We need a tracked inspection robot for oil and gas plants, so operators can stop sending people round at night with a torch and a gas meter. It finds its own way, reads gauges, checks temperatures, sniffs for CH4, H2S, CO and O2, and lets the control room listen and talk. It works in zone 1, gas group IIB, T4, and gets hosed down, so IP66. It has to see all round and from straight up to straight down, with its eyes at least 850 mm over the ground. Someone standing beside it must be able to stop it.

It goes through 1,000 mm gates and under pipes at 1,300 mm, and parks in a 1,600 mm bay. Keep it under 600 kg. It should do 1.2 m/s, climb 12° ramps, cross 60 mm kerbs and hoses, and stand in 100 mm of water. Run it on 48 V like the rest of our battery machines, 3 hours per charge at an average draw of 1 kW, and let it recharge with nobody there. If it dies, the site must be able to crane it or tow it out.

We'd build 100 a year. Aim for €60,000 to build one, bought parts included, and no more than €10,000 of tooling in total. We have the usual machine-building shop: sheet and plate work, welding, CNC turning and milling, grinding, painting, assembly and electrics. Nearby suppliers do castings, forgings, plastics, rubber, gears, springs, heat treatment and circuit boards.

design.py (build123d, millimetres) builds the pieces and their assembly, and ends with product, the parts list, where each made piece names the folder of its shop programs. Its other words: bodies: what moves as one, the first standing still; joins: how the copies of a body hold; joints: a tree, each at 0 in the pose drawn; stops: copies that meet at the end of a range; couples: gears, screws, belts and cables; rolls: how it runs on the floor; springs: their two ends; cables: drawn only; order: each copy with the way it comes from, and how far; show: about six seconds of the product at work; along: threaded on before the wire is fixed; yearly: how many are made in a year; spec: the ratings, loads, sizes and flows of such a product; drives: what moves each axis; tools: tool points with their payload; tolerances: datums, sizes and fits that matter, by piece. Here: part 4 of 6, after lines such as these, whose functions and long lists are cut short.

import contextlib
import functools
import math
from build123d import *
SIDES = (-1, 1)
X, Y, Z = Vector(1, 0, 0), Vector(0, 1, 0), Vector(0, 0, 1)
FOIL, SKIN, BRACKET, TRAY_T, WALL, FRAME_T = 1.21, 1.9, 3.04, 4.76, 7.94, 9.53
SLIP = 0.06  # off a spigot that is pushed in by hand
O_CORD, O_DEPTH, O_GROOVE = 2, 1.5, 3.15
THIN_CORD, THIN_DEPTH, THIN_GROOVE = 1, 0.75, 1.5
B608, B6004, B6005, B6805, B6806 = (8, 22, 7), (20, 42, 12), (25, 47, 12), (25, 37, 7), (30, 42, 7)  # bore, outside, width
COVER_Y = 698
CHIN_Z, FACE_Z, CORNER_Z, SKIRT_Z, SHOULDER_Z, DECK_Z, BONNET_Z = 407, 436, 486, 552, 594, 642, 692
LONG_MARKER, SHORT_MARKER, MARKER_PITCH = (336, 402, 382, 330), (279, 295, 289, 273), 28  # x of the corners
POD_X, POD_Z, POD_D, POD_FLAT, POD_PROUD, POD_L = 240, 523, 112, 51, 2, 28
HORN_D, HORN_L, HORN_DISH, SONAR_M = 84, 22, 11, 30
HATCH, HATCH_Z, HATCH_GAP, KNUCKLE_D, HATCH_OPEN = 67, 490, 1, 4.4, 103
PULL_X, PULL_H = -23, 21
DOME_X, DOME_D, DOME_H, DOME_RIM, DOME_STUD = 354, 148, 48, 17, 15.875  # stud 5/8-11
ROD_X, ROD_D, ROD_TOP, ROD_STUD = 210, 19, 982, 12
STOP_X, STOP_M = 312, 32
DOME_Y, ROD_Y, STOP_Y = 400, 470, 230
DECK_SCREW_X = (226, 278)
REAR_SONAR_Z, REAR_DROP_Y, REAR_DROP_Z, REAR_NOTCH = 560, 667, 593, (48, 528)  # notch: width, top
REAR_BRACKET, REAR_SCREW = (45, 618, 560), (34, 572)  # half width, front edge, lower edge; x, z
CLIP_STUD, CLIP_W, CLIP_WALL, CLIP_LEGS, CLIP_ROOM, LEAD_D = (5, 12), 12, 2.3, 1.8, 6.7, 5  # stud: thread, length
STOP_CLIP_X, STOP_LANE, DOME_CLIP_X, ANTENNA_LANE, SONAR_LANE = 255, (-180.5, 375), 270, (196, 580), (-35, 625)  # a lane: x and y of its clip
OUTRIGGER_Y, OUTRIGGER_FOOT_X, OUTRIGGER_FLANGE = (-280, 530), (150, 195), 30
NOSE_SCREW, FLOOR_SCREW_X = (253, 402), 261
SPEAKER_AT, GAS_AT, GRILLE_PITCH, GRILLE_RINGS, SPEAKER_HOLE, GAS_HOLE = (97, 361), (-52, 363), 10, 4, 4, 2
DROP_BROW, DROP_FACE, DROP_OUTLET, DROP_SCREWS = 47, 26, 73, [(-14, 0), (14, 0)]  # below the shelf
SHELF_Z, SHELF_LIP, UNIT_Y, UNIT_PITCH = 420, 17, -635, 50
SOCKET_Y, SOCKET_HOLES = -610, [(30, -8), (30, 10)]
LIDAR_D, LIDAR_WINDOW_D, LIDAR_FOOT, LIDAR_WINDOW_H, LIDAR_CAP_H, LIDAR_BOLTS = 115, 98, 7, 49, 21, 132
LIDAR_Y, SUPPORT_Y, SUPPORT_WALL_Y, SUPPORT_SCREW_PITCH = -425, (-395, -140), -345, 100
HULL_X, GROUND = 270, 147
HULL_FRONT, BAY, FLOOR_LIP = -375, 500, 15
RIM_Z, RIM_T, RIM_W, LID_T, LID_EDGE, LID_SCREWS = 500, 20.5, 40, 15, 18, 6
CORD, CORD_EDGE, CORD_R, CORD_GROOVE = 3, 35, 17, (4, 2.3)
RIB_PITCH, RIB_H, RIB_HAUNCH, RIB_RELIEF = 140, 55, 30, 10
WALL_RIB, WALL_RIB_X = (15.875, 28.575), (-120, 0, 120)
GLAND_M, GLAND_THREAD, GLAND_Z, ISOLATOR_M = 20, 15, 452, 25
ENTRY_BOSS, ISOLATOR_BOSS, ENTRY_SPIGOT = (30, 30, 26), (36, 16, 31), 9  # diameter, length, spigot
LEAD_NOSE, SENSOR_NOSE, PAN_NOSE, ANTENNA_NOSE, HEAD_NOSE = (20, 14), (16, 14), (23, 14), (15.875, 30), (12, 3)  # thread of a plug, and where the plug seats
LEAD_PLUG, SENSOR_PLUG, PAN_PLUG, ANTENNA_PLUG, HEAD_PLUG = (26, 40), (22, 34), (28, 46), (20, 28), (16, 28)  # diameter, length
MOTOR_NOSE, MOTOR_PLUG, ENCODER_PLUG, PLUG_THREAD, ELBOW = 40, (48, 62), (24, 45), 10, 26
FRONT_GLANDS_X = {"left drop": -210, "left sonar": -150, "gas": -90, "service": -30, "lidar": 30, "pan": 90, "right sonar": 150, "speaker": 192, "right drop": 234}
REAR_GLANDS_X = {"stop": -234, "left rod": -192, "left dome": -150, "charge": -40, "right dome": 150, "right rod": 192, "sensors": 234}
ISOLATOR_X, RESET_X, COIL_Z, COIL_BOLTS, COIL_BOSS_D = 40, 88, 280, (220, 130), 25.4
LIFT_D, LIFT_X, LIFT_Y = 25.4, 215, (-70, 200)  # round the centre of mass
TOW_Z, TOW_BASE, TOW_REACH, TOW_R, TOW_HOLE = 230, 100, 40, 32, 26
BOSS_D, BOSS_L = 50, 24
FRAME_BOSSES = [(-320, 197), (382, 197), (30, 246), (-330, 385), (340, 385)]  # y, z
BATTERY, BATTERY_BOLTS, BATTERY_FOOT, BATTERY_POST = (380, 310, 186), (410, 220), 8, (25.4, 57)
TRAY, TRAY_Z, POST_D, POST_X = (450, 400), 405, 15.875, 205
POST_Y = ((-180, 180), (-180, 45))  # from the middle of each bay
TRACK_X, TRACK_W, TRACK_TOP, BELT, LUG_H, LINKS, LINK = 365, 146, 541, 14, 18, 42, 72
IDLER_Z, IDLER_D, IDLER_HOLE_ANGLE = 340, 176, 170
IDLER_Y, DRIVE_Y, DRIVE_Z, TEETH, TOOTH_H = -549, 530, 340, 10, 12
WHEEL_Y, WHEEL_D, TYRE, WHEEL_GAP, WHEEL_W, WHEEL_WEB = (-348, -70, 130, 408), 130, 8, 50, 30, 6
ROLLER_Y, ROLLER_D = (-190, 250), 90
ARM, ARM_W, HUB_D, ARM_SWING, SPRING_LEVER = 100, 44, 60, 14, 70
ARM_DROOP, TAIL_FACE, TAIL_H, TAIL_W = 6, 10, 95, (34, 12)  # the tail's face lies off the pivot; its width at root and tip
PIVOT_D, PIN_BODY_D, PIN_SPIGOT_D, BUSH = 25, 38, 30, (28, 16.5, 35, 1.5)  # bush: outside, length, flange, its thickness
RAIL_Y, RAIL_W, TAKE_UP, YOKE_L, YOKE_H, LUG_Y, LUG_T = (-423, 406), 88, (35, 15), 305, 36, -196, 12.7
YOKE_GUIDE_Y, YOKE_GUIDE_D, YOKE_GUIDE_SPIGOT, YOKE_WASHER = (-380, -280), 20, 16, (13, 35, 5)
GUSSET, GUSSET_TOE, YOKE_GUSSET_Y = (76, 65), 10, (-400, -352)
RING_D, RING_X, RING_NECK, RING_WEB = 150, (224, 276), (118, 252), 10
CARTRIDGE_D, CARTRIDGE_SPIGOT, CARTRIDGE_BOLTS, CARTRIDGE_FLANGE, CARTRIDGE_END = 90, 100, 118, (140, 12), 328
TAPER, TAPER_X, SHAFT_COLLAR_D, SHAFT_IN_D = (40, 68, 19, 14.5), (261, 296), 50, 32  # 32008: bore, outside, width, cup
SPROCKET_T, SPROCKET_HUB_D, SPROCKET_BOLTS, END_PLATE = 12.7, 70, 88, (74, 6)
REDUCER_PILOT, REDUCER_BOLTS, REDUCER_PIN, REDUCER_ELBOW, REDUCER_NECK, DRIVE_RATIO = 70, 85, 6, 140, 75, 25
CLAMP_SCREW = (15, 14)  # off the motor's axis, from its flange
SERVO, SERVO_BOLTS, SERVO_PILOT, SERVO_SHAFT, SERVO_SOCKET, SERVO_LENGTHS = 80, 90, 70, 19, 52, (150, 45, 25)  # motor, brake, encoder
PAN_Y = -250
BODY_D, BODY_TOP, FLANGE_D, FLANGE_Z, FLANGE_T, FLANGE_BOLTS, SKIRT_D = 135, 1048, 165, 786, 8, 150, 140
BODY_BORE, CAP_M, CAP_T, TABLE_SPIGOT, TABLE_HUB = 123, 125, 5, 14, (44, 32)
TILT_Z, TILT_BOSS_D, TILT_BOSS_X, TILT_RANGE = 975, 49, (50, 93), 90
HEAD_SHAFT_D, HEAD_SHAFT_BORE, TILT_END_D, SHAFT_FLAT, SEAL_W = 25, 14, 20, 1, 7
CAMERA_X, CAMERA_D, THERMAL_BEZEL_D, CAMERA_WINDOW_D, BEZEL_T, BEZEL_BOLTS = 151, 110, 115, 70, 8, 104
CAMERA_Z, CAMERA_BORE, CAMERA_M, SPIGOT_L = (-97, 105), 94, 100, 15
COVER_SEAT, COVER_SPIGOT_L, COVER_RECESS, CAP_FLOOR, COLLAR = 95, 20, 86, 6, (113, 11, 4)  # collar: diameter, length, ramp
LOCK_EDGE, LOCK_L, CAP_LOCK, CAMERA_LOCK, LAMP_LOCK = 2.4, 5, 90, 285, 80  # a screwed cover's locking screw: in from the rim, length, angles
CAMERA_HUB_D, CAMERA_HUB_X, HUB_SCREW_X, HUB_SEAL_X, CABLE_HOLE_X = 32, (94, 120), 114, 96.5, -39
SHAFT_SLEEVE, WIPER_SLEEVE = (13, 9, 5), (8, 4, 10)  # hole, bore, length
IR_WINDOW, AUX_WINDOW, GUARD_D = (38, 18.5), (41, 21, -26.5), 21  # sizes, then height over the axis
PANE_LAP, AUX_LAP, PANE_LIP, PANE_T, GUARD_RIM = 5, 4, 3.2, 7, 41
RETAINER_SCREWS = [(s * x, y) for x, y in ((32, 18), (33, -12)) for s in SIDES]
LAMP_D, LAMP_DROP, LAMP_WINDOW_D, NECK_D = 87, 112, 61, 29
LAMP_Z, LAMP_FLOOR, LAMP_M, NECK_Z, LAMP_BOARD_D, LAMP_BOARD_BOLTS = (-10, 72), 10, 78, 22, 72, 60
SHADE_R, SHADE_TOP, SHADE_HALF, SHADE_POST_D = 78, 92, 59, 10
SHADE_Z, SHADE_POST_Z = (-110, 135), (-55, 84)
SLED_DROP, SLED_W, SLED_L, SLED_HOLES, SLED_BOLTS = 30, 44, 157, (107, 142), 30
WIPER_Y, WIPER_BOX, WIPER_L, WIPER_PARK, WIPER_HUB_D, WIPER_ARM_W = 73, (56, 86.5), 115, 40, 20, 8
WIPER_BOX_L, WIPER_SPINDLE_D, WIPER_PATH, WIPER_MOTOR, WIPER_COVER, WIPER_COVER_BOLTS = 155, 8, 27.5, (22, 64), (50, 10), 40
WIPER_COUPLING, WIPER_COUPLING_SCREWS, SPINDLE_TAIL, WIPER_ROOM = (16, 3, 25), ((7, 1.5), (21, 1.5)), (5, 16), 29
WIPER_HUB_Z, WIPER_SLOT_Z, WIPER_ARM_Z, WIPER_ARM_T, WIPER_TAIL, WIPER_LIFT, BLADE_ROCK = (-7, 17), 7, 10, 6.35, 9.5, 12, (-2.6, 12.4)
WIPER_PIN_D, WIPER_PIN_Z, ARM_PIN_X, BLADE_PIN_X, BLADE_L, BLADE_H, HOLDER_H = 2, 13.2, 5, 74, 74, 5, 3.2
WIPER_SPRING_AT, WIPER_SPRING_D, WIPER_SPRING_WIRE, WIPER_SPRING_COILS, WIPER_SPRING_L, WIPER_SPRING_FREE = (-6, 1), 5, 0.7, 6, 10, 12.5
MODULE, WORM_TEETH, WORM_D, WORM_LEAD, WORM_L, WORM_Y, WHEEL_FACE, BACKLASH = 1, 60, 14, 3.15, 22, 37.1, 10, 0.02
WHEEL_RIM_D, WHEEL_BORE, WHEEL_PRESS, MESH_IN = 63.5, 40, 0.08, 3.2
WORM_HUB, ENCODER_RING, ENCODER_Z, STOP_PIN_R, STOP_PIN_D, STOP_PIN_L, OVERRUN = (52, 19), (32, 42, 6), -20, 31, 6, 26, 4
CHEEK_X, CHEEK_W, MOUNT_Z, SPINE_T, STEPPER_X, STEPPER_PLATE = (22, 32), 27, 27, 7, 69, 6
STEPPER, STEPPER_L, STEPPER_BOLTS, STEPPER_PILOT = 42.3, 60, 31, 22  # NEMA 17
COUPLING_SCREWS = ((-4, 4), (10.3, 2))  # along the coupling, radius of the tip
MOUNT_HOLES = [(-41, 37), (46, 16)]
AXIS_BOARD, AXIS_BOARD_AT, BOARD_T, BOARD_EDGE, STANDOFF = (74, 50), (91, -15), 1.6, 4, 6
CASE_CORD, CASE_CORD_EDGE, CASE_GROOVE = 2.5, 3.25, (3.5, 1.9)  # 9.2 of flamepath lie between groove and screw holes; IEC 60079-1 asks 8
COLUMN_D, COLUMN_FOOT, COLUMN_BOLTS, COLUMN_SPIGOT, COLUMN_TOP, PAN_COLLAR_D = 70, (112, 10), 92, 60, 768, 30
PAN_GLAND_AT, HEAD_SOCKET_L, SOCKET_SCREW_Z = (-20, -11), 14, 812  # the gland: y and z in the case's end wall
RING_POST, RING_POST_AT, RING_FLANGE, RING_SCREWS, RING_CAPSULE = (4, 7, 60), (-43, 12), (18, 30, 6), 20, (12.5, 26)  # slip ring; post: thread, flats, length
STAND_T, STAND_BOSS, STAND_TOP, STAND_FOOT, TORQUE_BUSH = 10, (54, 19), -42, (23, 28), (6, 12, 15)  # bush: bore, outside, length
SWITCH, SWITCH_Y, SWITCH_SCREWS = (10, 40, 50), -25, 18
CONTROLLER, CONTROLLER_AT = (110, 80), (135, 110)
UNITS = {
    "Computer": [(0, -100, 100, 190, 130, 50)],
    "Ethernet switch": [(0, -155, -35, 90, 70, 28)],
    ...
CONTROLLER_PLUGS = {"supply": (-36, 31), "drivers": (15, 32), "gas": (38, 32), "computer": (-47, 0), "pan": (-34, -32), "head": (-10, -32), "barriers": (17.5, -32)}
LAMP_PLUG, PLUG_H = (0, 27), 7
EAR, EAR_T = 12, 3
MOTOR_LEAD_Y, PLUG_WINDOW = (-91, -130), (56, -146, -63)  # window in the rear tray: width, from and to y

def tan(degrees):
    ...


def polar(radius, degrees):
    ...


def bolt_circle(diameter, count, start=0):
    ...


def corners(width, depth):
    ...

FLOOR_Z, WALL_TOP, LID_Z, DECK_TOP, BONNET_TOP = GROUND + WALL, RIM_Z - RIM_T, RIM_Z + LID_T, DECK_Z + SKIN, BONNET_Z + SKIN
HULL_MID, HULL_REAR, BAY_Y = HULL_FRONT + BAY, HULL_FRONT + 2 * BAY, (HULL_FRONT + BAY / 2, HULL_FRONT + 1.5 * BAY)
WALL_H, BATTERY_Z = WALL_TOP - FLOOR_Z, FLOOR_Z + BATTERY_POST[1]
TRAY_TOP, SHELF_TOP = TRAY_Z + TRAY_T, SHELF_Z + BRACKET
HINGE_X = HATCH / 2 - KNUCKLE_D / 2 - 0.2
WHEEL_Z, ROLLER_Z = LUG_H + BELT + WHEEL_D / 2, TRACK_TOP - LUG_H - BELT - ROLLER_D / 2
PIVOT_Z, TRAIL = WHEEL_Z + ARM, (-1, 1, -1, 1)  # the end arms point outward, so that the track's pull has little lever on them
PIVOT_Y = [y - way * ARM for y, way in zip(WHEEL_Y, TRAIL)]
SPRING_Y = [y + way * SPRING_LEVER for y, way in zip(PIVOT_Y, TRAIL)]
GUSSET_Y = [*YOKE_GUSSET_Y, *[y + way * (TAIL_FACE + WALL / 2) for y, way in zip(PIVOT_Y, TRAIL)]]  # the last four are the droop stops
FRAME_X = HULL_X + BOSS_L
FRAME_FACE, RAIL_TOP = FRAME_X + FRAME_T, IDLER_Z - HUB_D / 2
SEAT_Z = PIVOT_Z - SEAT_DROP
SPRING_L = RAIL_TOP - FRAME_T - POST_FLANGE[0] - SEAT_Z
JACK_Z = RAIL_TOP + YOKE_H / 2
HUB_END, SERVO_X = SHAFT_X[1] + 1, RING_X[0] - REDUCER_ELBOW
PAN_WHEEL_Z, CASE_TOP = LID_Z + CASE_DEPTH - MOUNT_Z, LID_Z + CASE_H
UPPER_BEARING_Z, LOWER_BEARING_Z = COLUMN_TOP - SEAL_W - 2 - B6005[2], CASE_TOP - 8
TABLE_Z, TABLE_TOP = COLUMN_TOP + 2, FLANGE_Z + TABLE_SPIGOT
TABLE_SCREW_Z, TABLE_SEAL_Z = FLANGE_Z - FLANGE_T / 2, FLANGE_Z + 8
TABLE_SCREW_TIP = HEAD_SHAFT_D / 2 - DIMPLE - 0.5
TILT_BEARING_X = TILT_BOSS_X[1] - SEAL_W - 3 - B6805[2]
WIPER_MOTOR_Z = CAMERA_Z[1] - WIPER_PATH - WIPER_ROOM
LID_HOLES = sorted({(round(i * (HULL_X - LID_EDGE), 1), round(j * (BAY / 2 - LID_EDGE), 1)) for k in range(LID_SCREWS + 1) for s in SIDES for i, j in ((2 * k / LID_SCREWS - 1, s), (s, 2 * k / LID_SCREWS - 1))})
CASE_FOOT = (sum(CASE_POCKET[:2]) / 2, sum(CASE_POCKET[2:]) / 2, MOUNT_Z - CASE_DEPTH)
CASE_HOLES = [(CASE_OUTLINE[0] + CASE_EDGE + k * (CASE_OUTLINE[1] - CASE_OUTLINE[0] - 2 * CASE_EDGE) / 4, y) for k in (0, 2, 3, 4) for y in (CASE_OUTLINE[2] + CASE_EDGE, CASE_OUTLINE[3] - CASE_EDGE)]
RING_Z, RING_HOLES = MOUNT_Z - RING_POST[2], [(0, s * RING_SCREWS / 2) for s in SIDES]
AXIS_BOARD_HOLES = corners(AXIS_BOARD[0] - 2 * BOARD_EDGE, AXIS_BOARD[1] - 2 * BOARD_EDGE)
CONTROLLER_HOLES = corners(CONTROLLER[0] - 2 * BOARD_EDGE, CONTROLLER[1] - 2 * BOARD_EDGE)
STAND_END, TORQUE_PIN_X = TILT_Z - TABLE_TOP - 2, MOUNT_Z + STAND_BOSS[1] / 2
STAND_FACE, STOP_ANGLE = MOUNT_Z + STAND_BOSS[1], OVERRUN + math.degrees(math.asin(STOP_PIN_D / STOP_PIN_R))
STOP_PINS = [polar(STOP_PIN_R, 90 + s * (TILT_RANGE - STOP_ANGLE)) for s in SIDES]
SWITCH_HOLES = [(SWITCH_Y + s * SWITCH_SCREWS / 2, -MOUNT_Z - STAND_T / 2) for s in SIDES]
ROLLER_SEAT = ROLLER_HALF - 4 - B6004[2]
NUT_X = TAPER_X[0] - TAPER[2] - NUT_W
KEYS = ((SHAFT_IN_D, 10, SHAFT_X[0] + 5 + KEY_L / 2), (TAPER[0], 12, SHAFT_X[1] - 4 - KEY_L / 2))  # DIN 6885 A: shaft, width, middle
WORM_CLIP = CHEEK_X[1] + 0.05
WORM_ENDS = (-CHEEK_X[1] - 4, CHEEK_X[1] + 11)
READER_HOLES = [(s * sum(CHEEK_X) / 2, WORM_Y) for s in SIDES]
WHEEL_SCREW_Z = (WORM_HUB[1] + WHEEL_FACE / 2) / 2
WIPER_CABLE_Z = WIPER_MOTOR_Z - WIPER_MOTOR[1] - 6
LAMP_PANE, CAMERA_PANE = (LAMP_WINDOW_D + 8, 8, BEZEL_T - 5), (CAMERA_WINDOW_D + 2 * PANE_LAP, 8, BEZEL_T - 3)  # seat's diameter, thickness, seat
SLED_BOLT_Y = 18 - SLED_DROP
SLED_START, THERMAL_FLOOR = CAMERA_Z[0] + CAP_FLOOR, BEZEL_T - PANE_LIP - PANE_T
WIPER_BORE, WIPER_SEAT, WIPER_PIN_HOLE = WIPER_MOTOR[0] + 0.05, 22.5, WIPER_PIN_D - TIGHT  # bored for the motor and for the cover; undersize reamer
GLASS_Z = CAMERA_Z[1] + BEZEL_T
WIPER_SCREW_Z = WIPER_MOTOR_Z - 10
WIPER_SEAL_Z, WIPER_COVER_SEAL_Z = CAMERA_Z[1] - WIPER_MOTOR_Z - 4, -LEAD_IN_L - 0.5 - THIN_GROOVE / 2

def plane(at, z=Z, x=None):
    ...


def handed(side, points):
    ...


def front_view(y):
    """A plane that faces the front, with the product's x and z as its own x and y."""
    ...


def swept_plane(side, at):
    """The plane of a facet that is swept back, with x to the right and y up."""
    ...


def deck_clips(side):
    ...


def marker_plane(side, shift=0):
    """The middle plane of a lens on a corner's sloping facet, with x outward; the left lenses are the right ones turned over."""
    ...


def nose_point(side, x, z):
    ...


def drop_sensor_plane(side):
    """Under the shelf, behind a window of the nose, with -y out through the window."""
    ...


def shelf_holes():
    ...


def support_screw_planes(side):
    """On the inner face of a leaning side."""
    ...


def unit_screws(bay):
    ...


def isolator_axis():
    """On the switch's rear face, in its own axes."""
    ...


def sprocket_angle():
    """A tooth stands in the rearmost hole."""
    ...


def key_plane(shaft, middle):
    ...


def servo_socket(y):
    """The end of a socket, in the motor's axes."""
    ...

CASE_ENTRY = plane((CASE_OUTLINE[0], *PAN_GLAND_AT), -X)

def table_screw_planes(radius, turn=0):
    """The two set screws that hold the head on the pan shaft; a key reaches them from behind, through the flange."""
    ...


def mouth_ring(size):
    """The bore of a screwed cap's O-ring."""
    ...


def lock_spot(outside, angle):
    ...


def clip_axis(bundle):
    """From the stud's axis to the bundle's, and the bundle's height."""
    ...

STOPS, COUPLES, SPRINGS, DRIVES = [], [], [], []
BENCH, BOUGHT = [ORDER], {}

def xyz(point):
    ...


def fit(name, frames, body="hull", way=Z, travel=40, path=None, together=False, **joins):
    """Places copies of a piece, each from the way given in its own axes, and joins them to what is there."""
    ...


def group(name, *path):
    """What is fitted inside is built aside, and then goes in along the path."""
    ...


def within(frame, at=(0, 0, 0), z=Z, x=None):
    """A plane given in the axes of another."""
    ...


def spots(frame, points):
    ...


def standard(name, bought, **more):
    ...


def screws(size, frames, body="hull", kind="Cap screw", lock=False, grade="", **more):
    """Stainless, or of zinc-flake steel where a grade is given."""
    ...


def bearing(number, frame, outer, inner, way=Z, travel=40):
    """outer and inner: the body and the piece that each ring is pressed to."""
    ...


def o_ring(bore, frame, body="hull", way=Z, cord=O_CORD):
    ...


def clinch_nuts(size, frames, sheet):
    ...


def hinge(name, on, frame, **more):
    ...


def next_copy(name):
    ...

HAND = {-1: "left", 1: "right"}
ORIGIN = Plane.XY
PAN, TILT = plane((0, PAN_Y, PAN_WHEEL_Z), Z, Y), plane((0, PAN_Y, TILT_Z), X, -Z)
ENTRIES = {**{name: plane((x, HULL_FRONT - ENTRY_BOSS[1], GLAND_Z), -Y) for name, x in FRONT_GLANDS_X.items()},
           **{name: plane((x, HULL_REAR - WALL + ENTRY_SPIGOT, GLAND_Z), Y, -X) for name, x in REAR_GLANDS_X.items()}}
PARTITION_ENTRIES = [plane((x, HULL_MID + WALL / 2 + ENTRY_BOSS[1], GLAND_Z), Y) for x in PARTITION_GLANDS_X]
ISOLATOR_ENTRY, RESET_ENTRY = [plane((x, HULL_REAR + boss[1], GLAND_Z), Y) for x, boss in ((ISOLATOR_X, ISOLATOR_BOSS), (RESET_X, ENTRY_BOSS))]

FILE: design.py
# Socket and plug of each lead that comes off with the cover or the pan base. The intrinsically safe ones have a thread and a key of their own.
PLUGGED = {
    **dict.fromkeys(("left sonar", "right sonar"), ("Sensor socket", "Sensor plug", SENSOR_NOSE, SENSOR_PLUG)),
    "sensors": ("Sensor socket", "Sensor elbow plug", SENSOR_NOSE, SENSOR_PLUG),
    "lidar": ("Lead socket", "Lead plug", LEAD_NOSE, LEAD_PLUG),
    "stop": ("Lead socket", "Lead elbow plug", LEAD_NOSE, LEAD_PLUG),
    "pan": ("Pan socket", "Pan plug", PAN_NOSE, PAN_PLUG),
    **dict.fromkeys(("left rod", "left dome", "right dome", "right rod"), ("Antenna coupler", "Antenna plug", ANTENNA_NOSE, ANTENNA_PLUG)),
}
# Cable clips: the sheet's face over the bundle, which runs along its y, and the bundle's diameter
CLIPS = {
    **{f"{HAND[s]} stop": (plane((s * STOP_CLIP_X, STOP_Y, DECK_Z), -Z, Y), LEAD_D) for s in SIDES},
    "stop crossing": (plane((0, STOP_Y, BONNET_Z), -Z, Y), LEAD_D),
    "stop lane": (plane((*STOP_LANE, DECK_Z), -Z, -X), 2 * LEAD_D),
    **{f"{HAND[s]} dome": (plane((s * DOME_CLIP_X, DOME_Y, DECK_Z), -Z, Y), LEAD_D) for s in SIDES},
    **{f"{HAND[s]} lane": (plane((s * ANTENNA_LANE[0], ANTENNA_LANE[1], DECK_Z), -Z, X * s), 2 * LEAD_D) for s in SIDES},
    "sonar lane": (plane((*SONAR_LANE, REAR_DROP_Z), -Z, Y), LEAD_D),
}
CLIP_STUDS = {name: within(face, (clip_axis(bundle)[0], 0, 0)) for name, (face, bundle) in CLIPS.items()}
REAR_SONARS = [plane((s * POD_X, COVER_Y + SKIN, REAR_SONAR_Z), Y) for s in SIDES]
REAR_DROP = plane((0, REAR_DROP_Y, REAR_DROP_Z), Z, -X)
HEAD_ENTRY = plane((0, PAN_Y, FLANGE_Z + TABLE_HUB[1]))


def weld_hull():
    floor = fit("Hull floor", plane((0, HULL_MID, GROUND)))
    sides = fit("Hull side", [plane((s * (HULL_X - WALL / 2), HULL_MID, FLOOR_Z), X) for s in SIDES], way=Y, weld=floor)
    front, partition, rear = [fit(name, plane((0, y, FLOOR_Z), -Y), way=Y, travel=340, weld=[floor, *sides])
                              for name, y in (("Front wall", HULL_FRONT + WALL / 2), ("Partition", HULL_MID), ("Rear wall", HULL_REAR - WALL / 2))]
    ribs = fit("Hull rib", [plane((0, y + s * RIB_PITCH / 2, FLOOR_Z), -Y) for y in BAY_Y for s in SIDES], way=Y, travel=340, weld=[floor, *sides])
    for wall, faces in ((front, [ENTRIES[name] for name in FRONT_GLANDS_X]), (partition, PARTITION_ENTRIES), (rear, [RESET_ENTRY])):
        fit("Entry boss", [face.offset(-ENTRY_BOSS[1]) for face in faces], weld=wall)
    fit("Entry boss", [within(ENTRIES[name], (0, 0, -ENTRY_SPIGOT), -Z) for name in REAR_GLANDS_X], weld=rear)
    fit("Isolator boss", ISOLATOR_ENTRY.offset(-ISOLATOR_BOSS[1]), weld=rear)
    for wall, y, way in ((front, HULL_FRONT + WALL, 1), (partition, HULL_MID - WALL / 2, -1), (rear, HULL_REAR - WALL, -1)):
        ribs += fit("Wall rib", [plane((x, y, FLOOR_Z), Z, X * way) for x in WALL_RIB_X], travel=340, weld=[floor, wall])
    fit("Battery post", spots(plane((0, BAY_Y[0], FLOOR_Z)), corners(*BATTERY_BOLTS)), travel=340, weld=floor)
    fit("Tray post", [plane((s * POST_X, BAY_Y[bay] + y, FLOOR_Z)) for bay in (0, 1) for y in POST_Y[bay] for s in SIDES], travel=340, weld=floor)
    fit("Coil boss", spots(plane((0, HULL_REAR, COIL_Z), Y), corners(*COIL_BOLTS)), weld=rear)
    for s, side in zip(SIDES, sides):
        fit("Hull boss", [plane((s * HULL_X, y, z), X * s) for y, z in FRAME_BOSSES], weld=side)
        fit("Drive ring", plane((0, DRIVE_Y, DRIVE_Z), X * s), travel=70, weld=side)
        fit("Tow lug", plane((s * (HULL_X - LUG_T / 2), HULL_REAR, TOW_Z), X), way=X, weld=[side, rear])
    fit("Hull rim", plane((0, HULL_MID, RIM_Z)), weld=[*sides, front, partition, rear, *ribs])
    fit("Sensor shelf", ORIGIN, way=-Y, weld=front)


def track_drive(s):
    name, motor, out = f"{HAND[s]} sprocket", f"{HAND[s]} motor", X * s
    fixed, turning = plane((0, DRIVE_Y, DRIVE_Z), out), plane((0, DRIVE_Y, DRIVE_Z), out, (0, *polar(1, sprocket_angle())))
    inner, outer = within(turning, (0, 0, TAPER_X[0]), -Z), turning.offset(TAPER_X[1])
    flange, face = fixed.offset(RING_X[0]), plane((s * SERVO_X, DRIVE_Y - REDUCER_NECK, DRIVE_Z), Y)
    with group(f"{HAND[s]} gear motor", out * -8, Y * -10, Z * 260):
        fit("Reducer housing", flange)
        sleeve = fit("Reducer output", turning.offset(RING_X[0]), name, together=True)
        collar = plane(face.origin, Y, -out)
        pinion = fit("Reducer input", collar, motor, together=True)
        stator = fit("Servo motor", face, way=-Z)
        rotor = fit("Servo rotor", face, motor, together=True, clamp=pinion)
        fit("Servo brake", face, together=True)
        fit("Servo encoder", face, together=True)
        screws("M6x16", within(collar, (7, *CLAMP_SCREW), X), motor)
        screws("M6x20", spots(within(face, (0, 0, -10), -Z), bolt_circle(SERVO_BOLTS, 4, 45)))
    screws("M8x25", spots(flange.offset(RING_WEB), bolt_circle(REDUCER_BOLTS, 6, 30)), lock=True)
    for kind, y in zip(("Motor plug", "Encoder plug"), MOTOR_LEAD_Y):
        fit(kind, plane(face.from_local_coords(servo_socket(y).origin)).offset(-PLUG_THREAD))
    with group(f"{HAND[s]} cartridge", out * 130):
        cartridge = fit("Bearing cartridge", fixed)
        o_ring(CARTRIDGE_SPIGOT - 2 * O_DEPTH, fixed.offset(RING_X[1] - 3 - O_GROOVE / 2), way=-Z)
        fit("Taper bearing cup", [inner, outer], press=cartridge)
        with group(f"{HAND[s]} shaft", out * 160):
            shaft = fit("Output shaft", turning, name)
            fit("Taper bearing cone", outer, name, -Z, 150, press=shaft)
        fit("Taper bearing cone", inner, name, Z, 100, press=shaft)
        fit("Shaft lock nut", turning.offset(NUT_X), name, -Z, 80)
        fit("Output seal", within(fixed, (0, 0, CARTRIDGE_END - 1), -Z), way=-Z, travel=80, press=cartridge)
        for d, width, middle in KEYS:
            fit(f"Key {width}", Plane(turning.location * key_plane(d, middle).location), name, travel=10, press=shaft)
    screws("M10x25", spots(fixed.offset(RING_X[1] + CARTRIDGE_FLANGE[1]), bolt_circle(CARTRIDGE_BOLTS, 6)))
    idle = running_gear(s)
    fit("Sprocket hub", turning, name, travel=80)
    sprocket = fit("Sprocket", turning.offset(TRACK_X), name, travel=60)
    screws("M8x25", spots(turning.offset(TRACK_X + SPROCKET_T / 2), bolt_circle(SPROCKET_BOLTS, 6, 30)), name)
    fit("End plate", turning.offset(HUB_END), name)
    screws("M12x30", turning.offset(HUB_END + END_PLATE[1]), name, lock=True)
    hinge(name, "hull", plane((s * TRACK_X, DRIVE_Y, DRIVE_Z), X))
    hinge(motor, "hull", face)
    COUPLES.append({"follows": motor, "drive": name, "ratio": s * DRIVE_RATIO, "between": [pinion, sleeve], "unit": True})
    DRIVES.append({"joint": name, "by": [stator, rotor], "rated": 105, "peak": 250, "speed": 700, "brake": True})
    track = fit("Track", plane((s * TRACK_X, 0, 0), X))
    BENCH[-1][-1] = {"put": [track], "in_place": "wound"}
    COUPLES.extend({"follows": wheel, "drive": name, "between": [copy, sprocket], "belt": track} for wheel, copy in idle)


def twin_wheels(name, hub, carrier, piece):
    """A live axle in two bearings, with a wheel on each end; carrier: the body and the piece that hold it."""
    axle = next_copy("Wheel axle")
    for s in SIDES:
        bearing(6004, within(hub, z=Z * s).offset(ARM_W / 2 - B6004[2]), carrier, (name, axle))
        if s < 0:
            fit("Wheel axle", hub, name, travel=70)
    for s in SIDES:
        side = within(hub, z=Z * s)
        if piece == "Road wheel":
            with group(f"{name}, {HAND[s]} half", side.z_dir * 30):
                wheel = fit(piece, side, name)
                wheel = fit("Tyre", side, name, glue=wheel)
        else:
            wheel = fit(piece, side, name)
        screws("M10x20", side.offset(ARM_W / 2 + 16 + WHEEL_WEB), name, lock=True)
    hinge(name, carrier[0], plane(hub.origin, X))
    return wheel


def running_gear(s):
    """Returns the joint and a copy of each wheel that the track turns."""
    out, x, idle = X * s, s * TRACK_X, []
    with group(f"{HAND[s]} track frame", out * 160):
        frame = fit("Track frame", plane((s * (FRAME_X + FRAME_T / 2), 0, 0), X))
        rail = fit("Spring rail", plane((x, 0, RAIL_TOP - FRAME_T / 2), Z * s, out), way=X, weld=frame)
        gussets = fit("Rail gusset", [plane((s * FRAME_FACE, y, RAIL_TOP - FRAME_T), Y * -s, out) for y in GUSSET_Y], way=X, travel=100, weld=[frame, rail])
        fit("Jack lug", plane((x, LUG_Y, JACK_Z), -Y), way=Y, weld=rail)
        fit("Yoke guide", [plane((x, y, RAIL_TOP)) for y in YOKE_GUIDE_Y], weld=rail)
        pivots = fit("Pivot pin", [plane((s * FRAME_FACE, y, PIVOT_Z), out) for y in PIVOT_Y], weld=frame)
        axles = fit("Roller axle", [plane((s * FRAME_FACE, y, ROLLER_Z), out) for y in ROLLER_Y], weld=frame)
    screws("M12x30", [plane((s * FRAME_FACE, y, z), out) for y, z in FRAME_BOSSES], lock=True)
    fit(standard("Thin nut M12", "ISO4035 M12"), plane((x, LUG_Y, JACK_Z), Y))
    screws("M12x70", plane((x, IDLER_Y + YOKE_L + 70, JACK_Z), Y), kind="Jack screw")
    for k, (y, way) in enumerate(zip(PIVOT_Y, TRAIL)):
        name, wheel, pivot = f"{HAND[s]} arm {k + 1}", f"{HAND[s]} wheel {k + 1}", plane((x, y, PIVOT_Z), X * way, Y * way)
        seat = plane((x, SPRING_Y[k], SEAT_Z))
        with group(name + " set", out * 140):  # it goes on with the arm at its droop stop, and the spring all but slack
            arm = fit("Swing arm", within(pivot, x=(1, -1, 0)), name)
            fit("Pivot bush", [within(pivot, z=Z * t).offset(ARM_W / 2) for t in SIDES], name, press=arm)
            idle.append((wheel, twin_wheels(wheel, within(pivot, (ARM, -ARM, 0)), (name, arm), "Road wheel")))
            buffer = fit("Bump stop", seat, name)
            spring = fit("Spring", seat, name)
            post = fit("Spring post", seat.offset(SPRING_L), travel=90)
        fit("Circlip 25", plane((s * (TRACK_X + ARM_W / 2 + BUSH[3] + 0.1), y, PIVOT_Z), out), snap=pivots[k])
        screws("M12x30", plane((x, SPRING_Y[k], RAIL_TOP)), lock=True)
        hinge(name, "hull", pivot, range=[-ARM_DROOP, ARM_SWING])
        STOPS.extend([{"joint": name, "at": -ARM_DROOP, "between": [arm, gussets[len(YOKE_GUSSET_Y) + k]]}, {"joint": name, "at": ARM_SWING, "between": [buffer, post]}])
        SPRINGS.append({"copy": spring, "from": [name, xyz(seat.origin)], "to": ["hull", xyz(seat.offset(SPRING_L).origin)]})
    with group(f"{HAND[s]} tensioner", Z * 40, out * 140):
        hub = plane((x, IDLER_Y, IDLER_Z), X)
        idle.append((f"{HAND[s]} idler", twin_wheels(f"{HAND[s]} idler", hub, ("hull", fit("Idler yoke", hub)), "Idler wheel")))
    clamps = [plane((x, y, RAIL_TOP + YOKE_H)) for y in YOKE_GUIDE_Y]
    fit("Washer M12", clamps)
    screws("M12x30", [clamp.offset(YOKE_WASHER[2]) for clamp in clamps], lock=True)
    for k, (y, axle) in enumerate(zip(ROLLER_Y, axles)):
        name, hub = f"{HAND[s]} roller {k + 1}", plane((x, y, ROLLER_Z), out)
        with group(name + " set", out * 120):
            roller = fit("Return roller", hub, name)
            for t in SIDES:
                bearing(6004, within(hub, z=Z * t).offset(ROLLER_SEAT), (name, roller), ("hull", axle))
        fit("Circlip 20", hub.offset(ROLLER_SEAT + B6004[2] + 0.1), snap=axle)
        hinge(name, "hull", plane(hub.origin, X))
        idle.append((name, roller))
    return idle


def board_on_standoffs(name, frame, points, body="hull"):
    fit("Standoff", spots(frame, points), body, travel=10)
    board = fit(name, frame.offset(STANDOFF), body)
    screws("M3x6", spots(frame.offset(STANDOFF + BOARD_T), points), body)
    return board


def plug_in(name, **way):
    _, piece, (_, seat), _ = PLUGGED[name]
    fit(piece, ENTRIES[name].offset(seat), **way)


def fill_hull():
    """Every lead inside is laid and joined while both bays are open."""
    for name, face in ENTRIES.items():
        fit(PLUGGED[name][0] if name in PLUGGED else "Power gland" if name == "charge" else "Signal gland", face)
    fit("Reset button", RESET_ENTRY, travel=50)
    coil = plane((0, HULL_REAR + BOSS_L, COIL_Z), Y, -X)
    fit("Charging receiver", coil)
    screws("M12x25", spots(coil.offset(8), corners(*COIL_BOLTS)))
    battery = plane((0, BAY_Y[0], BATTERY_Z))
    fit("Battery", battery, travel=340)
    screws("M12x25", spots(battery.offset(BATTERY_FOOT), corners(*BATTERY_BOLTS)))
    for bay, end in enumerate(("Front", "Rear")):
        top = plane((0, BAY_Y[bay], TRAY_TOP))
        with group(f"{end.lower()} electronics", Z * 110):
            fit(f"{end} tray", top.offset(-TRAY_T))
            for name, copies in UNITS.items():
                if copies[0][0] == bay:
                    frames = spots(top, [copy[1:3] for copy in copies])
                    fit(name, frames)
                    if name == "Isolator":
                        rotor = fit("Isolator rotor", Plane(frames[0].location * isolator_axis().location), "isolator", together=True)
            screws("M4x8", spots(top.offset(EAR_T), unit_screws(bay)))
            if bay == 0:
                board_on_standoffs("Controller board", within(top, (*CONTROLLER_AT, 0)), CONTROLLER_HOLES)
        screws("M6x16", spots(top, [(s * POST_X, y) for y in POST_Y[bay] for s in SIDES]))
    for name, faces in (("Power gland", PARTITION_ENTRIES[:2]), ("Signal gland", PARTITION_ENTRIES[2:])):
        fit(name, faces, path=[Y * (GLAND_THREAD + 8), Z * 100])
    bush = fit("Isolator bush", ISOLATOR_ENTRY, travel=100)
    handle = fit("Isolator handle", ISOLATOR_ENTRY, "isolator", together=True)
    hinge("isolator", "hull", ISOLATOR_ENTRY, range=[0, 90], holds_by=[rotor, "Isolator-1"])
    STOPS.extend({"joint": "isolator", "at": at, "between": [handle, bush]} for at in (0, 90))


def close_hull():
    for bay, end in enumerate(("Front", "Rear")):
        top = plane((0, BAY_Y[bay], LID_Z))
        with group(f"{end.lower()} lid set", Z * 30):
            fit("Lifting post", [plane((s * LIFT_X, LIFT_Y[bay], LID_Z)) for s in SIDES], weld=fit(f"{end} lid", top.offset(-LID_T)))
            fit("Lid seal", top.offset(CORD_GROOVE[1] / 2 - LID_T), way=-Z)
        screws("M10x25", spots(top, LID_HOLES), grade="10.9")


def worm_wheel(name, frame):
    """The wheel on its hub. Gives the wheel, and the place of the hub's set screw."""
    hub = within(frame, x=X if name == "tilt" else -X)
    with group(name + " wheel", frame.z_dir * -70):
        core = fit(f"{name.title()} hub", hub, name)
        wheel = fit("Worm wheel", hub, name, -Z, press=core)
        fit("Encoder ring", hub.offset(ENCODER_Z - ENCODER_RING[2]), name, -Z, glue=core)
        if name == "tilt":
            fit("Stop pin", within(hub, (0, -HEAD_SHAFT_D / 2 - 0.5, WHEEL_SCREW_Z), -Y), name, press=core)
    return wheel, within(hub, (SHAFT_FLAT - HEAD_SHAFT_D / 2 - 12, 0, WHEEL_SCREW_Z), -X)


def worm_drive(name, frame, wheel, on, speed):
    """The bracket with worm and stepper, which is slid into mesh with the wheel; then the encoder and the axis board."""
    turning, axis, away = name + " worm", within(frame, (0, WORM_Y, 0), X, -Y), frame.z_dir * -70
    with group(name + " drive", frame.y_dir * MESH_IN, away):
        bracket, worm = fit("Worm bracket", frame, on), next_copy("Worm")
        for s in SIDES:
            bearing(608, within(axis, z=Z * s).offset(CHEEK_X[1] - B608[2]), (on, bracket), (turning, worm), travel=20)
            if s < 0:
                fit("Worm", axis, turning, travel=110)
        fit("Circlip 8", [within(axis, z=Z * s).offset(WORM_CLIP) for s in SIDES], turning, travel=14, snap=worm)
        sleeve = within(axis, (0, 0, WORM_ENDS[1]), Z, -X)
        fit("Coupling", sleeve, turning)
        face = within(axis, (0, 0, STEPPER_X), -Z)
        stepper = fit("Stepper motor", face, on, -Z)
        rotor = fit("Stepper shaft", within(face, x=-X), turning, together=True)
        screws("M3x10", spots(face.offset(STEPPER_PLATE), corners(STEPPER_BOLTS, STEPPER_BOLTS)), on, path=[face.z_dir * 13, away])
        screws("M4x6", [within(sleeve, (0, -tip - 6, z), -Y) for z, tip in COUPLING_SCREWS], turning, "Set screw")
    screws("M5x14", [within(frame, (*p, MOUNT_Z - SPINE_T), -Z) for p in MOUNT_HOLES], on)
    fit("Encoder reader", frame, on, -Z)
    screws("M3x6", [within(frame, (*p, ENCODER_Z - 2), -Z) for p in READER_HOLES], on)
    board_on_standoffs("Axis board", within(frame, (*AXIS_BOARD_AT, MOUNT_Z), -Z), AXIS_BOARD_HOLES, on)
    hinge(turning, on, axis)
    COUPLES.append({"follows": turning, "drive": name, "ratio": WORM_TEETH, "between": [worm, wheel]})
    DRIVES.append({"joint": name, "by": [stepper, rotor], "rated": 8, "peak": 14, "speed": speed})


def pan_base():
    """It is wired and tried on the bench, and hangs on the hull by one plug."""
    axis, ring = plane((0, PAN_Y, 0), Z, Y), PAN.offset(RING_Z)
    with group("pan base", Z * 50):
        column = fit("Pan column", axis)
        o_ring(COLUMN_SPIGOT - 2 * O_DEPTH, axis.offset(CASE_TOP - 3 - O_GROOVE / 2), way=-Z)
        fit("Pan case", PAN, way=-Z)
        screws("M6x16", spots(axis.offset(CASE_TOP + COLUMN_FOOT[1]), bolt_circle(COLUMN_BOLTS, 4)))
        with group("pan spindle", Z * 260):  # the shaft stands on an anvil while the bearing is pressed to its collar; a sleeve on the outer ring then presses both into the column
            shaft = fit("Pan shaft", axis, "pan")
            bearing(6005, axis.offset(UPPER_BEARING_Z), ("hull", column), ("pan", shaft), -Z, 240)
        bearing(6005, axis.offset(LOWER_BEARING_Z), ("hull", column), ("pan", shaft), -Z, 90)
        fit("Circlip 25", within(axis, (0, 0, LOWER_BEARING_Z - 0.1), -Z), "pan", travel=80, snap=shaft)
        fit("Pan seal", within(axis, (0, 0, COLUMN_TOP), -Z), way=-Z, travel=70, press=column)
        wheel, set_screw = worm_wheel("pan", PAN)
        worm_drive("pan", PAN, wheel, "hull", 30)
        screws("M6x12", set_screw, "pan", "Set screw", path=[Y * 24, Z * -60])
        fit("Pan case seal", within(PAN, CASE_FOOT).offset(CASE_GROOVE[1] / 2), way=-Z)
        o_ring(HEAD_SHAFT_D - 2 * THIN_DEPTH, axis.offset(TABLE_SEAL_Z), "pan", cord=THIN_CORD)
        fit("Power gland", Plane(PAN.location * CASE_ENTRY.location))
        fit("Head socket", HEAD_ENTRY, "pan", -Z, 320)
        screws("M3x5", within(axis, ((SLIP - HEAD_SHAFT_BORE) / 2 - 5, 0, SOCKET_SCREW_Z), -X), "pan", "Set screw")
        fit("Slip ring post", within(PAN, (*RING_POST_AT, MOUNT_Z), -Z), travel=80)
        with group("slip ring", Z * -60):
            fit("Slip ring arm", ring)
            fit("Slip ring stator", ring)
            fit("Slip ring rotor", ring, "pan", together=True, press=shaft)
            screws("M3x8", [within(ring, (*p, -BRACKET), -Z) for p in RING_HOLES])
        screws("M4x8", within(ring, (*RING_POST_AT, -BRACKET), -Z))
    screws("M6x90", spots(PAN.offset(CASE_TOP - PAN_WHEEL_Z), CASE_HOLES))
    plug_in("pan", path=[Y * -15, Z * 100])
    hinge("pan", "hull", PAN)


NOSE_TABS = [swept_plane(s, nose_point(s, *NOSE_SCREW)) for s in SIDES]


def fill_shelf():
    socket = plane((0, SOCKET_Y, SHELF_TOP))
    clinch_nuts(4, [within(socket, (*p, -BRACKET), -Z) for p in SOCKET_HOLES] + [within(tab, (0, 0, -BRACKET), -Z) for tab in NOSE_TABS], "Sensor shelf-1")
    fit("Loudspeaker", plane((SPEAKER_AT[0], UNIT_Y, SHELF_Z)), way=-Z)
    fit("Gas detector", plane((GAS_AT[0], UNIT_Y, SHELF_Z)), way=-Z)
    fit("Drop sensor", [drop_sensor_plane(s) for s in SIDES], way=-Z)
    screws("M5x12", spots(ORIGIN.offset(SHELF_TOP), shelf_holes()))
    fit("Service socket", socket)
    screws("M4x12", spots(socket.offset(5), SOCKET_HOLES))


def fit_nose():
    """The cover's leads are plugged in with the cover on: in front through the shelf, behind under the cover's edge. So they need no slack."""
    for name in PLUGGED:
        if name in REAR_GLANDS_X:
            plug_in(name, travel=70)
        elif name != "pan":
            plug_in(name, path=[Y * -15, Z * -120])
    fit("Nose", ORIGIN, path=[Z * -40, Y * -330])
    screws("M4x8", [tab.offset(SKIN) for tab in NOSE_TABS], kind="Button screw")
    screws("M4x10", spots(front_view(HULL_FRONT - FLOOR_LIP - SKIN), [(s * FLOOR_SCREW_X, GROUND + WALL / 2) for s in SIDES]), kind="Button screw")


def fit_clip(name, sheet, thick):
    """The stud is pressed in from the far side of the sheet."""
    seat = CLIP_STUDS[name]
    fit(standard("Clinch stud M5", "STUD M{}x{}".format(*CLIP_STUD)), seat.offset(-thick), way=-Z, travel=15, press=sheet)
    fit(f"Cable clip {CLIPS[name][1]}", seat, travel=15)
    fit(standard("Lock nut M5", "ISO7040 M5"), seat.offset(CLIP_LEGS), travel=15)


def fit_rear_sensors():
    """They look astern, where the lidar's support blanks its scan."""
    screw_spots = handed(-1, [REAR_SCREW]) + [REAR_SCREW]
    fit("Ultrasonic sensor", REAR_SONARS, travel=80)
    fit("Sensor nut", [within(face, (0, 0, -SKIN), -Z) for face in REAR_SONARS], travel=70)
    with group("rear drop set", Y * -20, Z * -150):
        bracket = fit("Rear bracket", ORIGIN)
        clinch_nuts(4, spots(front_view(COVER_Y - BRACKET), screw_spots), bracket)
        fit_clip("sonar lane", bracket, BRACKET)
        fit("Drop sensor", REAR_DROP, way=-Z)
        screws("M5x12", spots(REAR_DROP.offset(BRACKET), DROP_SCREWS))
    screws("M4x8", [plane((x, COVER_Y + SKIN, z), Y) for x, z in screw_spots], kind="Button screw")

def fit_cover():
    for y in OUTRIGGER_Y:
        for s in SIDES:
            foot = plane((0, y, LID_Z), Z, X * s)
            clinch_nuts(5, [within(foot, (x, 0, DECK_Z - LID_Z - BRACKET), -Z) for x in DECK_SCREW_X], fit("Outrigger", foot))
            screws("M6x10", [within(foot, (x, 0, BRACKET)) for x in OUTRIGGER_FOOT_X])
    lidar, deck, face = plane((0, LIDAR_Y, BONNET_TOP)), ORIGIN.offset(DECK_TOP), plane((0, -COVER_Y, HATCH_Z), -Y)
    pods = {s: plane((s * POD_X, -COVER_Y - SKIN - POD_PROUD, POD_Z), -Y, X * s) for s in SIDES}
    catch, knuckle, front_corners, feet = within(face, (7 - HATCH / 2, 0, 0)), plane((HINGE_X, -COVER_Y, HATCH_Z), -Z), {}, {}
    with group("cover", Z * 450):
        bonnet = fit("Bonnet", ORIGIN)
        for s in SIDES:
            side = HAND[s].title()
            wing = fit(f"{side} fender", ORIGIN, way=X * s, weld=bonnet)
            corner = front_corners[s] = fit(f"{side} corner", ORIGIN, way=Vector(s, -1, 1).normalized(), weld=[bonnet, wing])
            fit(f"{side} rear corner", ORIGIN, way=Vector(s, 1, 1).normalized(), weld=[bonnet, wing])
            fit(f"{side} recess pan", ORIGIN, way=-swept_plane(s, (0, 0, 0)).z_dir, weld=corner)
            fit("Sensor pod", pods[s], weld=[bonnet, corner])
            feet[s] = fit("Support foot", plane((0, PAN_Y, 0), Z, X * s), weld=bonnet)
        stop = fit("Hatch stop", catch, way=-Z, weld=bonnet)
        door = fit("Hatch", face, "hatch")
        fit("Hatch pull", within(face, (PULL_X, 0, SKIN), X), "hatch", Y, weld=door)
        fit("Hinge fixed leaf", knuckle, way=-Y, weld=bonnet)
        fit("Hinge moving leaf", knuckle, "hatch", together=True, weld=door)
        clinch_nuts(4, spots(within(lidar, (0, 0, -SKIN), -Z), bolt_circle(LIDAR_BOLTS, 4)), bonnet)
        for s in SIDES:
            clinch_nuts(5, [within(on, (0, 0, -BRACKET), -Z) for on in support_screw_planes(s)], feet[s])
            fit("Long marker lens", marker_plane(s), way=Z * s, glue=front_corners[s])
            fit("Short marker lens", [marker_plane(s, k * MARKER_PITCH) for k in (0, 1)], way=Z * s, glue=front_corners[s])
            fit("Sensor horn", pods[s])
            fit("Ultrasonic sensor", pods[s].offset(-HORN_DISH), travel=80)
            fit("Sensor nut", within(pods[s], (0, 0, -POD_L), -Z), travel=50)
            dome = within(deck, (s * DOME_X, DOME_Y, 0), Z, X * -s)
            fit("Dome antenna base", dome)
            fit("Dome antenna radome", dome, together=True)
            fit("Dome nut", within(dome, (0, 0, -SKIN), -Z))
            fit("Rod antenna", within(deck, (s * ROD_X, ROD_Y, 0)))
            fit("Thin nut M12", within(deck, (s * ROD_X, ROD_Y, -SKIN), -Z))
        for s in SIDES:
            button = within(deck, (s * STOP_X, STOP_Y, 0))
            fit("Stop button body", button, travel=60)
            fit("Stop button head", button, together=True)
            fit("Stop button nut", within(button, (0, 0, -SKIN), -Z), travel=50)
        fit("Lidar base", lidar)
        fit("Lidar window", lidar, together=True)
        fit("Lidar cap", lidar, together=True)
        screws("M4x8", spots(lidar.offset(1.5), bolt_circle(LIDAR_BOLTS, 4)), kind="Button screw")
        fit(standard("Magnet", "MAGNET 8x3"), catch.offset(-BRACKET), way=-Z, glue=stop)
        for s in SIDES:
            for name in deck_clips(s):
                fit_clip(name, f"{HAND[s].title()} fender-1", SKIN)
        fit_clip("stop crossing", bonnet, SKIN)
        fit_rear_sensors()
    hinge("hatch", "hull", plane(knuckle.origin), range=[0, HATCH_OPEN], holds_by="hand")  # open, it swings freely; shut, the magnet holds it
    STOPS.extend([{"joint": "hatch", "at": 0, "between": [door, stop]}, {"joint": "hatch", "at": HATCH_OPEN, "between": [door, bonnet]}])
    screws("M5x8", spots(deck, [(s * x, y) for s in SIDES for x in DECK_SCREW_X for y in OUTRIGGER_Y]), kind="Button screw")
    fit("Post screw", spots(deck, [(s * LIFT_X, y) for s in SIDES for y in LIFT_Y]), travel=25)
    with group("support", Z * 140):
        support = fit("Lidar support", ORIGIN)
        fit("Support wall", [plane((0, y, 0)) for y in (SUPPORT_WALL_Y, SUPPORT_Y[1])], way=-Z, travel=90, weld=support)
    screws("M5x10", [on.offset(BRACKET) for s in SIDES for on in support_screw_planes(s)], kind="Button screw")


def camera_frame(s):
    return plane((s * CAMERA_X, PAN_Y, TILT_Z), -Y)


def fit_wiper(frame):
    motor = within(frame, (0, WIPER_Y, WIPER_MOTOR_Z))
    parked = within(motor, x=(*polar(1, 270 - WIPER_PARK), 0))
    with group("wiper drive", Y * 170):
        case = fit("Wiper motor", motor, "tilt")
        shaft = fit("Wiper motor shaft", parked, "wiper", together=True)
        fit("Wiper coupling", parked, "wiper")
        fit("Wiper spindle", parked, "wiper")
        screws("M3x5", [within(parked, (-tip - 5, 0, z), -X) for z, tip in WIPER_COUPLING_SCREWS], "wiper", "Set screw")
        o_ring(WIPER_SPINDLE_D - 2 * THIN_DEPTH, parked.offset(WIPER_SEAL_Z), "wiper", cord=THIN_CORD)
    screws("M4x16", within(frame, (WIPER_MOTOR[0] / 2 + 16, WIPER_Y, WIPER_SCREW_Z), X), "tilt", "Set screw")
    back = within(frame, (0, WIPER_Y, CAMERA_Z[1] - WIPER_BOX_L), -Z, -X)
    with group("wiper lid", Y * 30):
        fit("Wiper cover", back, "tilt")
        o_ring(WIPER_SEAT - 2 * THIN_DEPTH, back.offset(WIPER_COVER_SEAL_Z), "tilt", -Z, THIN_CORD)
    screws("M3x16", spots(back.offset(WIPER_COVER[1]), bolt_circle(WIPER_COVER_BOLTS, 2)), "tilt")
    glass = parked.offset(GLASS_Z - WIPER_MOTOR_Z)
    root, middle = [within(glass, (x, 0, WIPER_PIN_Z), -Y) for x in (ARM_PIN_X, BLADE_PIN_X)]
    seat = within(glass, (WIPER_SPRING_AT[0], 0, WIPER_SPRING_AT[1]))
    with group("wiper arm set", Y * -20):
        hub = fit("Wiper hub", glass, "wiper")
        spring = fit("Wiper spring", seat, "wiper")
        arm = fit("Wiper arm", glass, "wiper arm")
        fit("Arm pin", root.offset(-WIPER_ARM_W), "wiper", press=hub)
        holder = fit("Blade holder", glass, "wiper blade", -Z)
        fit("Blade pin", middle.offset(-WIPER_ARM_W / 2), "wiper arm", press=arm)
        blade = fit("Wiper blade", glass, "wiper blade", -Z, glue=holder)
    screws("M3x6", within(glass, (SHAFT_FLAT - WIPER_SPINDLE_D / 2 - 6, 0, WIPER_HUB_Z[0] / 2), -X), "wiper", "Set screw")
    hinge("wiper", "tilt", motor, range=[0, 2 * WIPER_PARK])
    hinge("wiper arm", "wiper", root, range=[0, WIPER_LIFT])
    hinge("wiper blade", "wiper arm", middle, range=list(BLADE_ROCK), after={"wiper arm": WIPER_LIFT}, holds_by="load")
    STOPS.extend([{"joint": "wiper arm", "at": 0, "between": [blade, "Camera bezel-1"]}, {"joint": "wiper arm", "at": WIPER_LIFT, "between": [arm, hub]}])
    STOPS.extend({"joint": "wiper blade", "at": at, "between": pair} for at, pair in zip(BLADE_ROCK, ([holder, arm], [blade, "Camera bezel-1"])))
    SPRINGS.append({"copy": spring, "from": ["wiper", xyz(seat.origin)], "to": ["wiper arm", xyz(seat.offset(WIPER_SPRING_L).origin)]})
    DRIVES.append({"joint": "wiper", "by": [case, shaft], "rated": 0.25, "peak": 0.6, "speed": 160})


def lock_cap(seat, outside, angle, body):
    screws(f"M3x{LOCK_L}", within(seat, (*lock_spot(outside, angle), LOCK_L)), body, "Set screw")


def fit_camera(s):
    frame, out = camera_frame(s), X * s
    lamp, front, posts = within(frame, (0, -LAMP_DROP, 0)), frame.offset(CAMERA_Z[1]), [within(frame, (0, 0, z), Y) for z in SHADE_POST_Z]
    with group(f"{HAND[s]} housing", out * 40):
        housing = fit("Camera housing" if s > 0 else "Thermal housing", frame, "tilt")
        fit("Camera hub", plane(TILT.origin, out), "tilt", -Z, weld=housing)
        neck = fit("Lamp neck", within(frame, (0, 0, NECK_Z), Y), "tilt", -Z, weld=housing)
        fit("Lamp housing", lamp, "tilt", -Y, weld=neck)
        if s > 0:
            fit("Wiper box", frame, "tilt", Y, weld=housing)
        else:
            fit("Shade post", posts, "tilt", weld=housing)
    screws("M5x6", [plane((s * HUB_SCREW_X, PAN_Y + t * (TILT_END_D / 2 - SHAFT_FLAT + 6), TILT_Z), Y * t) for t in SIDES], "tilt", "Set screw")
    if s > 0:
        flange = math.sqrt(CAMERA_BORE**2 - (WIPER_SLEEVE[0] + 3) ** 2) / 2 - 0.1
        fit("Wiper lead sleeve", within(frame, (0, flange, WIPER_CABLE_Z), -Y), "tilt", path=[Z * -12, Y * 110], glue=housing)
    with group(f"{HAND[s]} bezel", Y * -40):  # before the camera, so that the heater's lead turns freely with it
        if s > 0:
            bezel, behind = fit("Camera bezel", front, "tilt"), front.offset(CAMERA_PANE[2] - CAMERA_PANE[1])
            pane = fit("Camera window", front.offset(CAMERA_PANE[2]), "tilt", -Z, glue=bezel)
            fit("Camera retainer", behind, "tilt", -Z)
            fit("Window heater", behind, "tilt", -Z, glue=pane)
            o_ring(mouth_ring(CAMERA_M), front.offset(-O_GROOVE / 2), "tilt", -Z)
        else:
            bezel, seat = fit("Thermal bezel", front, "tilt"), front.offset(BEZEL_T - PANE_LIP)
            fit("Window guard", within(seat, (0, IR_WINDOW[1], FOIL + 0.1)), "tilt", -Z, glue=bezel)
            fit("Germanium window", within(seat, (0, IR_WINDOW[1], 0)), "tilt", -Z, glue=bezel)
            fit("Rangefinder window", within(seat, (0, AUX_WINDOW[2], 0)), "tilt", -Z, glue=bezel)
            fit("Window retainer", front, "tilt", -Z)
            screws("M3x6", [within(front, (*p, THERMAL_FLOOR - SKIN), -Z) for p in RETAINER_SCREWS], "tilt")
            o_ring(COVER_SEAT - 2 * O_DEPTH, front.offset(-1 - O_GROOVE / 2), "tilt", -Z)
    if s > 0:
        lock_cap(front, CAMERA_D, CAMERA_LOCK, "tilt")
    else:
        screws("M3x12", spots(front.offset(BEZEL_T - 3), bolt_circle(BEZEL_BOLTS, 6, 30)), "tilt")
    cap, sled = within(frame, (0, 0, CAMERA_Z[0]), -Z, -X), frame.offset(SLED_START)
    with group(f"{HAND[s]} camera", Y * 200):
        fit("Rear cap", cap, "tilt")
        o_ring(COVER_SEAT - 2 * O_DEPTH, cap.offset(-1 - O_GROOVE / 2), "tilt", -Z)
        fit("Camera sled", sled, "tilt")
        screws("M4x12", spots(sled.offset(TRAY_T), [(t * SLED_BOLTS / 2, SLED_BOLT_Y) for t in SIDES]), "tilt")
        fit("Zoom camera" if s > 0 else "Thermal camera", sled, "tilt", Y)
        screws("M3x10", [within(sled, (0, -SLED_DROP - TRAY_T, z), -Y) for z in SLED_HOLES], "tilt")
    screws("M3x14", spots(cap.offset(BEZEL_T), bolt_circle(BEZEL_BOLTS, 6, 30)), "tilt")
    floor, mouth = lamp.offset(LAMP_Z[0] + LAMP_FLOOR), within(lamp, (0, 0, LAMP_Z[1]), Z, X * -s)
    board = fit("Lamp board", floor, "tilt", travel=90)
    screws("M3x6", spots(floor.offset(BOARD_T), bolt_circle(LAMP_BOARD_BOLTS, 2)), "tilt")
    fit("Lamp reflector", floor.offset(BOARD_T), "tilt", travel=90, glue=board)
    with group(f"{HAND[s]} lamp front", Y * -30):
        bezel = fit("Lamp bezel", mouth, "tilt")
        fit("Lamp window", mouth.offset(LAMP_PANE[2]), "tilt", -Z, glue=bezel)
        fit("Lamp retainer", mouth.offset(LAMP_PANE[2] - LAMP_PANE[1]), "tilt", -Z)
        o_ring(mouth_ring(LAMP_M), mouth.offset(-O_GROOVE / 2), "tilt", -Z)
    lock_cap(mouth, LAMP_D, LAMP_LOCK, "tilt")
    if s > 0:
        fit_wiper(frame)
        fit("Shade spacer", posts, "tilt")
    fit("Sunshade", frame, "tilt", Y)
    fit(standard("Washer M3", "ISO7089 M3"), [post.offset(SHADE_TOP) for post in posts], "tilt")
    screws("M3x10" if s > 0 else "M3x8", [post.offset(SHADE_TOP + 0.5) for post in posts], "tilt", "Button screw", lock=True)


def stand_bearing(face, stand, hub):
    fit("Outer ring 6806", face.offset(-B6806[2]), "pan", press=stand)
    fit("Inner ring 6806", face.offset(-B6806[2]), "tilt", together=True, press=hub)


def build_head():
    axis = plane((0, PAN_Y, 0))
    table = fit("Turntable", axis, "pan")
    o_ring(BODY_BORE - 2 * O_DEPTH, axis.offset(FLANGE_Z + 3 + O_GROOVE / 2), "pan")
    pin = fit("Torque pin", within(axis, (TORQUE_PIN_X, 0, TABLE_TOP - 11)), "pan", press=table)
    with group("tilt unit", Z * 40):  # it stands on the pin while the shell goes over it
        stand, hub = fit("Tilt stand", TILT, "pan"), next_copy("Tilt hub")
        fit("Stop pin", spots(TILT.offset(MOUNT_Z + STAND_T - 1 - STOP_PIN_L), STOP_PINS), "pan", press=stand)
        fit("Torque bush", within(TILT, (STAND_END - TORQUE_BUSH[2], 0, TORQUE_PIN_X), X), "pan", press=[stand, pin])
        stand_bearing(within(TILT, (0, 0, MOUNT_Z), -Z), stand, hub)
        wheel, set_screw = worm_wheel("tilt", TILT)  # a tube through the empty second seat backs the first bearing's inner ring
        stand_bearing(TILT.offset(STAND_FACE), stand, hub)  # a sleeve presses on both rings, and the hub stands on an anvil
        fit("Circlip 30", TILT.offset(STAND_FACE + 0.05), "tilt", snap=hub)
        worm_drive("tilt", TILT, wheel, "pan", 40)
        edge = within(TILT, (STAND_TOP, 0, 0), -X)
        fit("Camera switch", edge, "pan")
        screws("M3x16", spots(edge.offset(SWITCH[0]), SWITCH_HOLES), "pan")
    ends = [plane(TILT.origin, X * s) for s in SIDES]
    with group("head shell", Z * 260):
        body = fit("Head body", axis, "pan")
        bosses = fit("Tilt boss", ends, "pan", weld=body)
    for p in bolt_circle(FLANGE_BOLTS, 6):
        screws("M8x16", within(axis, (*p, FLANGE_Z + FLANGE_T)), "pan", path=[Z * 19, Vector(p)])
    shaft = fit("Tilt shaft", TILT, "tilt", travel=230)
    screws("M6x12", set_screw, "tilt", "Set screw")
    fit("Shaft sleeve", within(TILT, (-HEAD_SHAFT_D / 2, 0, CABLE_HOLE_X), -X), "tilt", travel=90, glue=shaft)
    for end, boss in zip(ends, bosses):
        bearing(6805, end.offset(TILT_BEARING_X), ("pan", boss), ("tilt", shaft), travel=50)
        fit("Circlip 25", end.offset(TILT_BEARING_X + B6805[2] + 0.05), "tilt", snap=shaft)
        fit("Tilt seal", within(end, (0, 0, TILT_BOSS_X[1]), -Z), "pan", -Z, press=boss)
        o_ring(TILT_END_D - 2 * THIN_DEPTH, end.offset(HUB_SEAL_X), "tilt", cord=THIN_CORD)
    hinge("tilt", "pan", TILT, range=[-TILT_RANGE, TILT_RANGE])
    for s in SIDES:
        fit_camera(s)
    with group("head lid", Z * 30):
        fit("Head cap", axis.offset(BODY_TOP - CAP_T), "pan")
        o_ring(mouth_ring(CAP_M), axis.offset(BODY_TOP - CAP_T - O_GROOVE / 2), "pan", -Z)
    lock_cap(axis.offset(BODY_TOP - CAP_T), BODY_D, CAP_LOCK, "pan")


def fit_head():
    """The head goes on and comes off whole. Its lead hangs out through the turntable, and is plugged in on the pan shaft before it is lowered."""
    fit("Head plug", HEAD_ENTRY.offset(HEAD_NOSE[1]), "pan")
    with group("head", Z * 90):
        build_head()
    for on in table_screw_planes(TABLE_SCREW_TIP + 10):
        screws("M5x10", Plane(Pos(0, PAN_Y) * on.location), "pan", "Set screw", path=[on.z_dir * FLANGE_D / 2])


weld_hull()
track_drive(-1)
track_drive(1)
fill_hull()
fill_shelf()
close_hull()
pan_base()
fit_cover()
fit_nose()
fit_head()


# ---------------------------------------------------------------- Cables

CABLES = []


def cable(d, finish, *route, body="hull"):
    """A cable along straight runs, bent round each corner at 3.5 diameters. A body's name in the route carries the points after it."""
    points = []
    for entry in route:
        if isinstance(entry, str):
            body = entry
        else:
            points.append((body, Vector(entry)))
    ways = [(b - a).normalized() for (_, a), (_, b) in zip(points, points[1:])]
    through = [(*points[0], ways[0])]
    for (body, corner), before, after in zip(points[1:], ways, ways[1:]):
        back = 3.5 * d * tan(before.get_angle(after) / 2)
        through += [(body, corner - before * back, before), (body, corner + after * back, after)]
    through.append((*points[-1], ways[-1]))
    kept = [stop for k, stop in enumerate(through) if k == 0 or (stop[1] - through[k - 1][1]).length > 0.5]
    CABLES.append({"d": d, "finish": finish, "through": [[body, xyz(at), xyz(way)] for body, at, way in kept]})


def plug(name, dx=0, copy=0):
    bay, x, y, _, _, height = UNITS[name][copy]
    return Vector(x + dx, BAY_Y[bay] + y, TRAY_TOP + height)


def rise(point, z):
    return [point, Vector(point.X, point.Y, z)]


def drop(point, z):
    return rise(point, z)[::-1]


def through_wall(x, y0, y1):
    return [(x, y0, GLAND_Z), (x, y1, GLAND_Z)]


def on_controller(name):
    return Vector(CONTROLLER_PLUGS[name]) + (CONTROLLER_AT[0], BAY_Y[0] + CONTROLLER_AT[1], TRAY_TOP + STANDOFF + BOARD_T + PLUG_H)
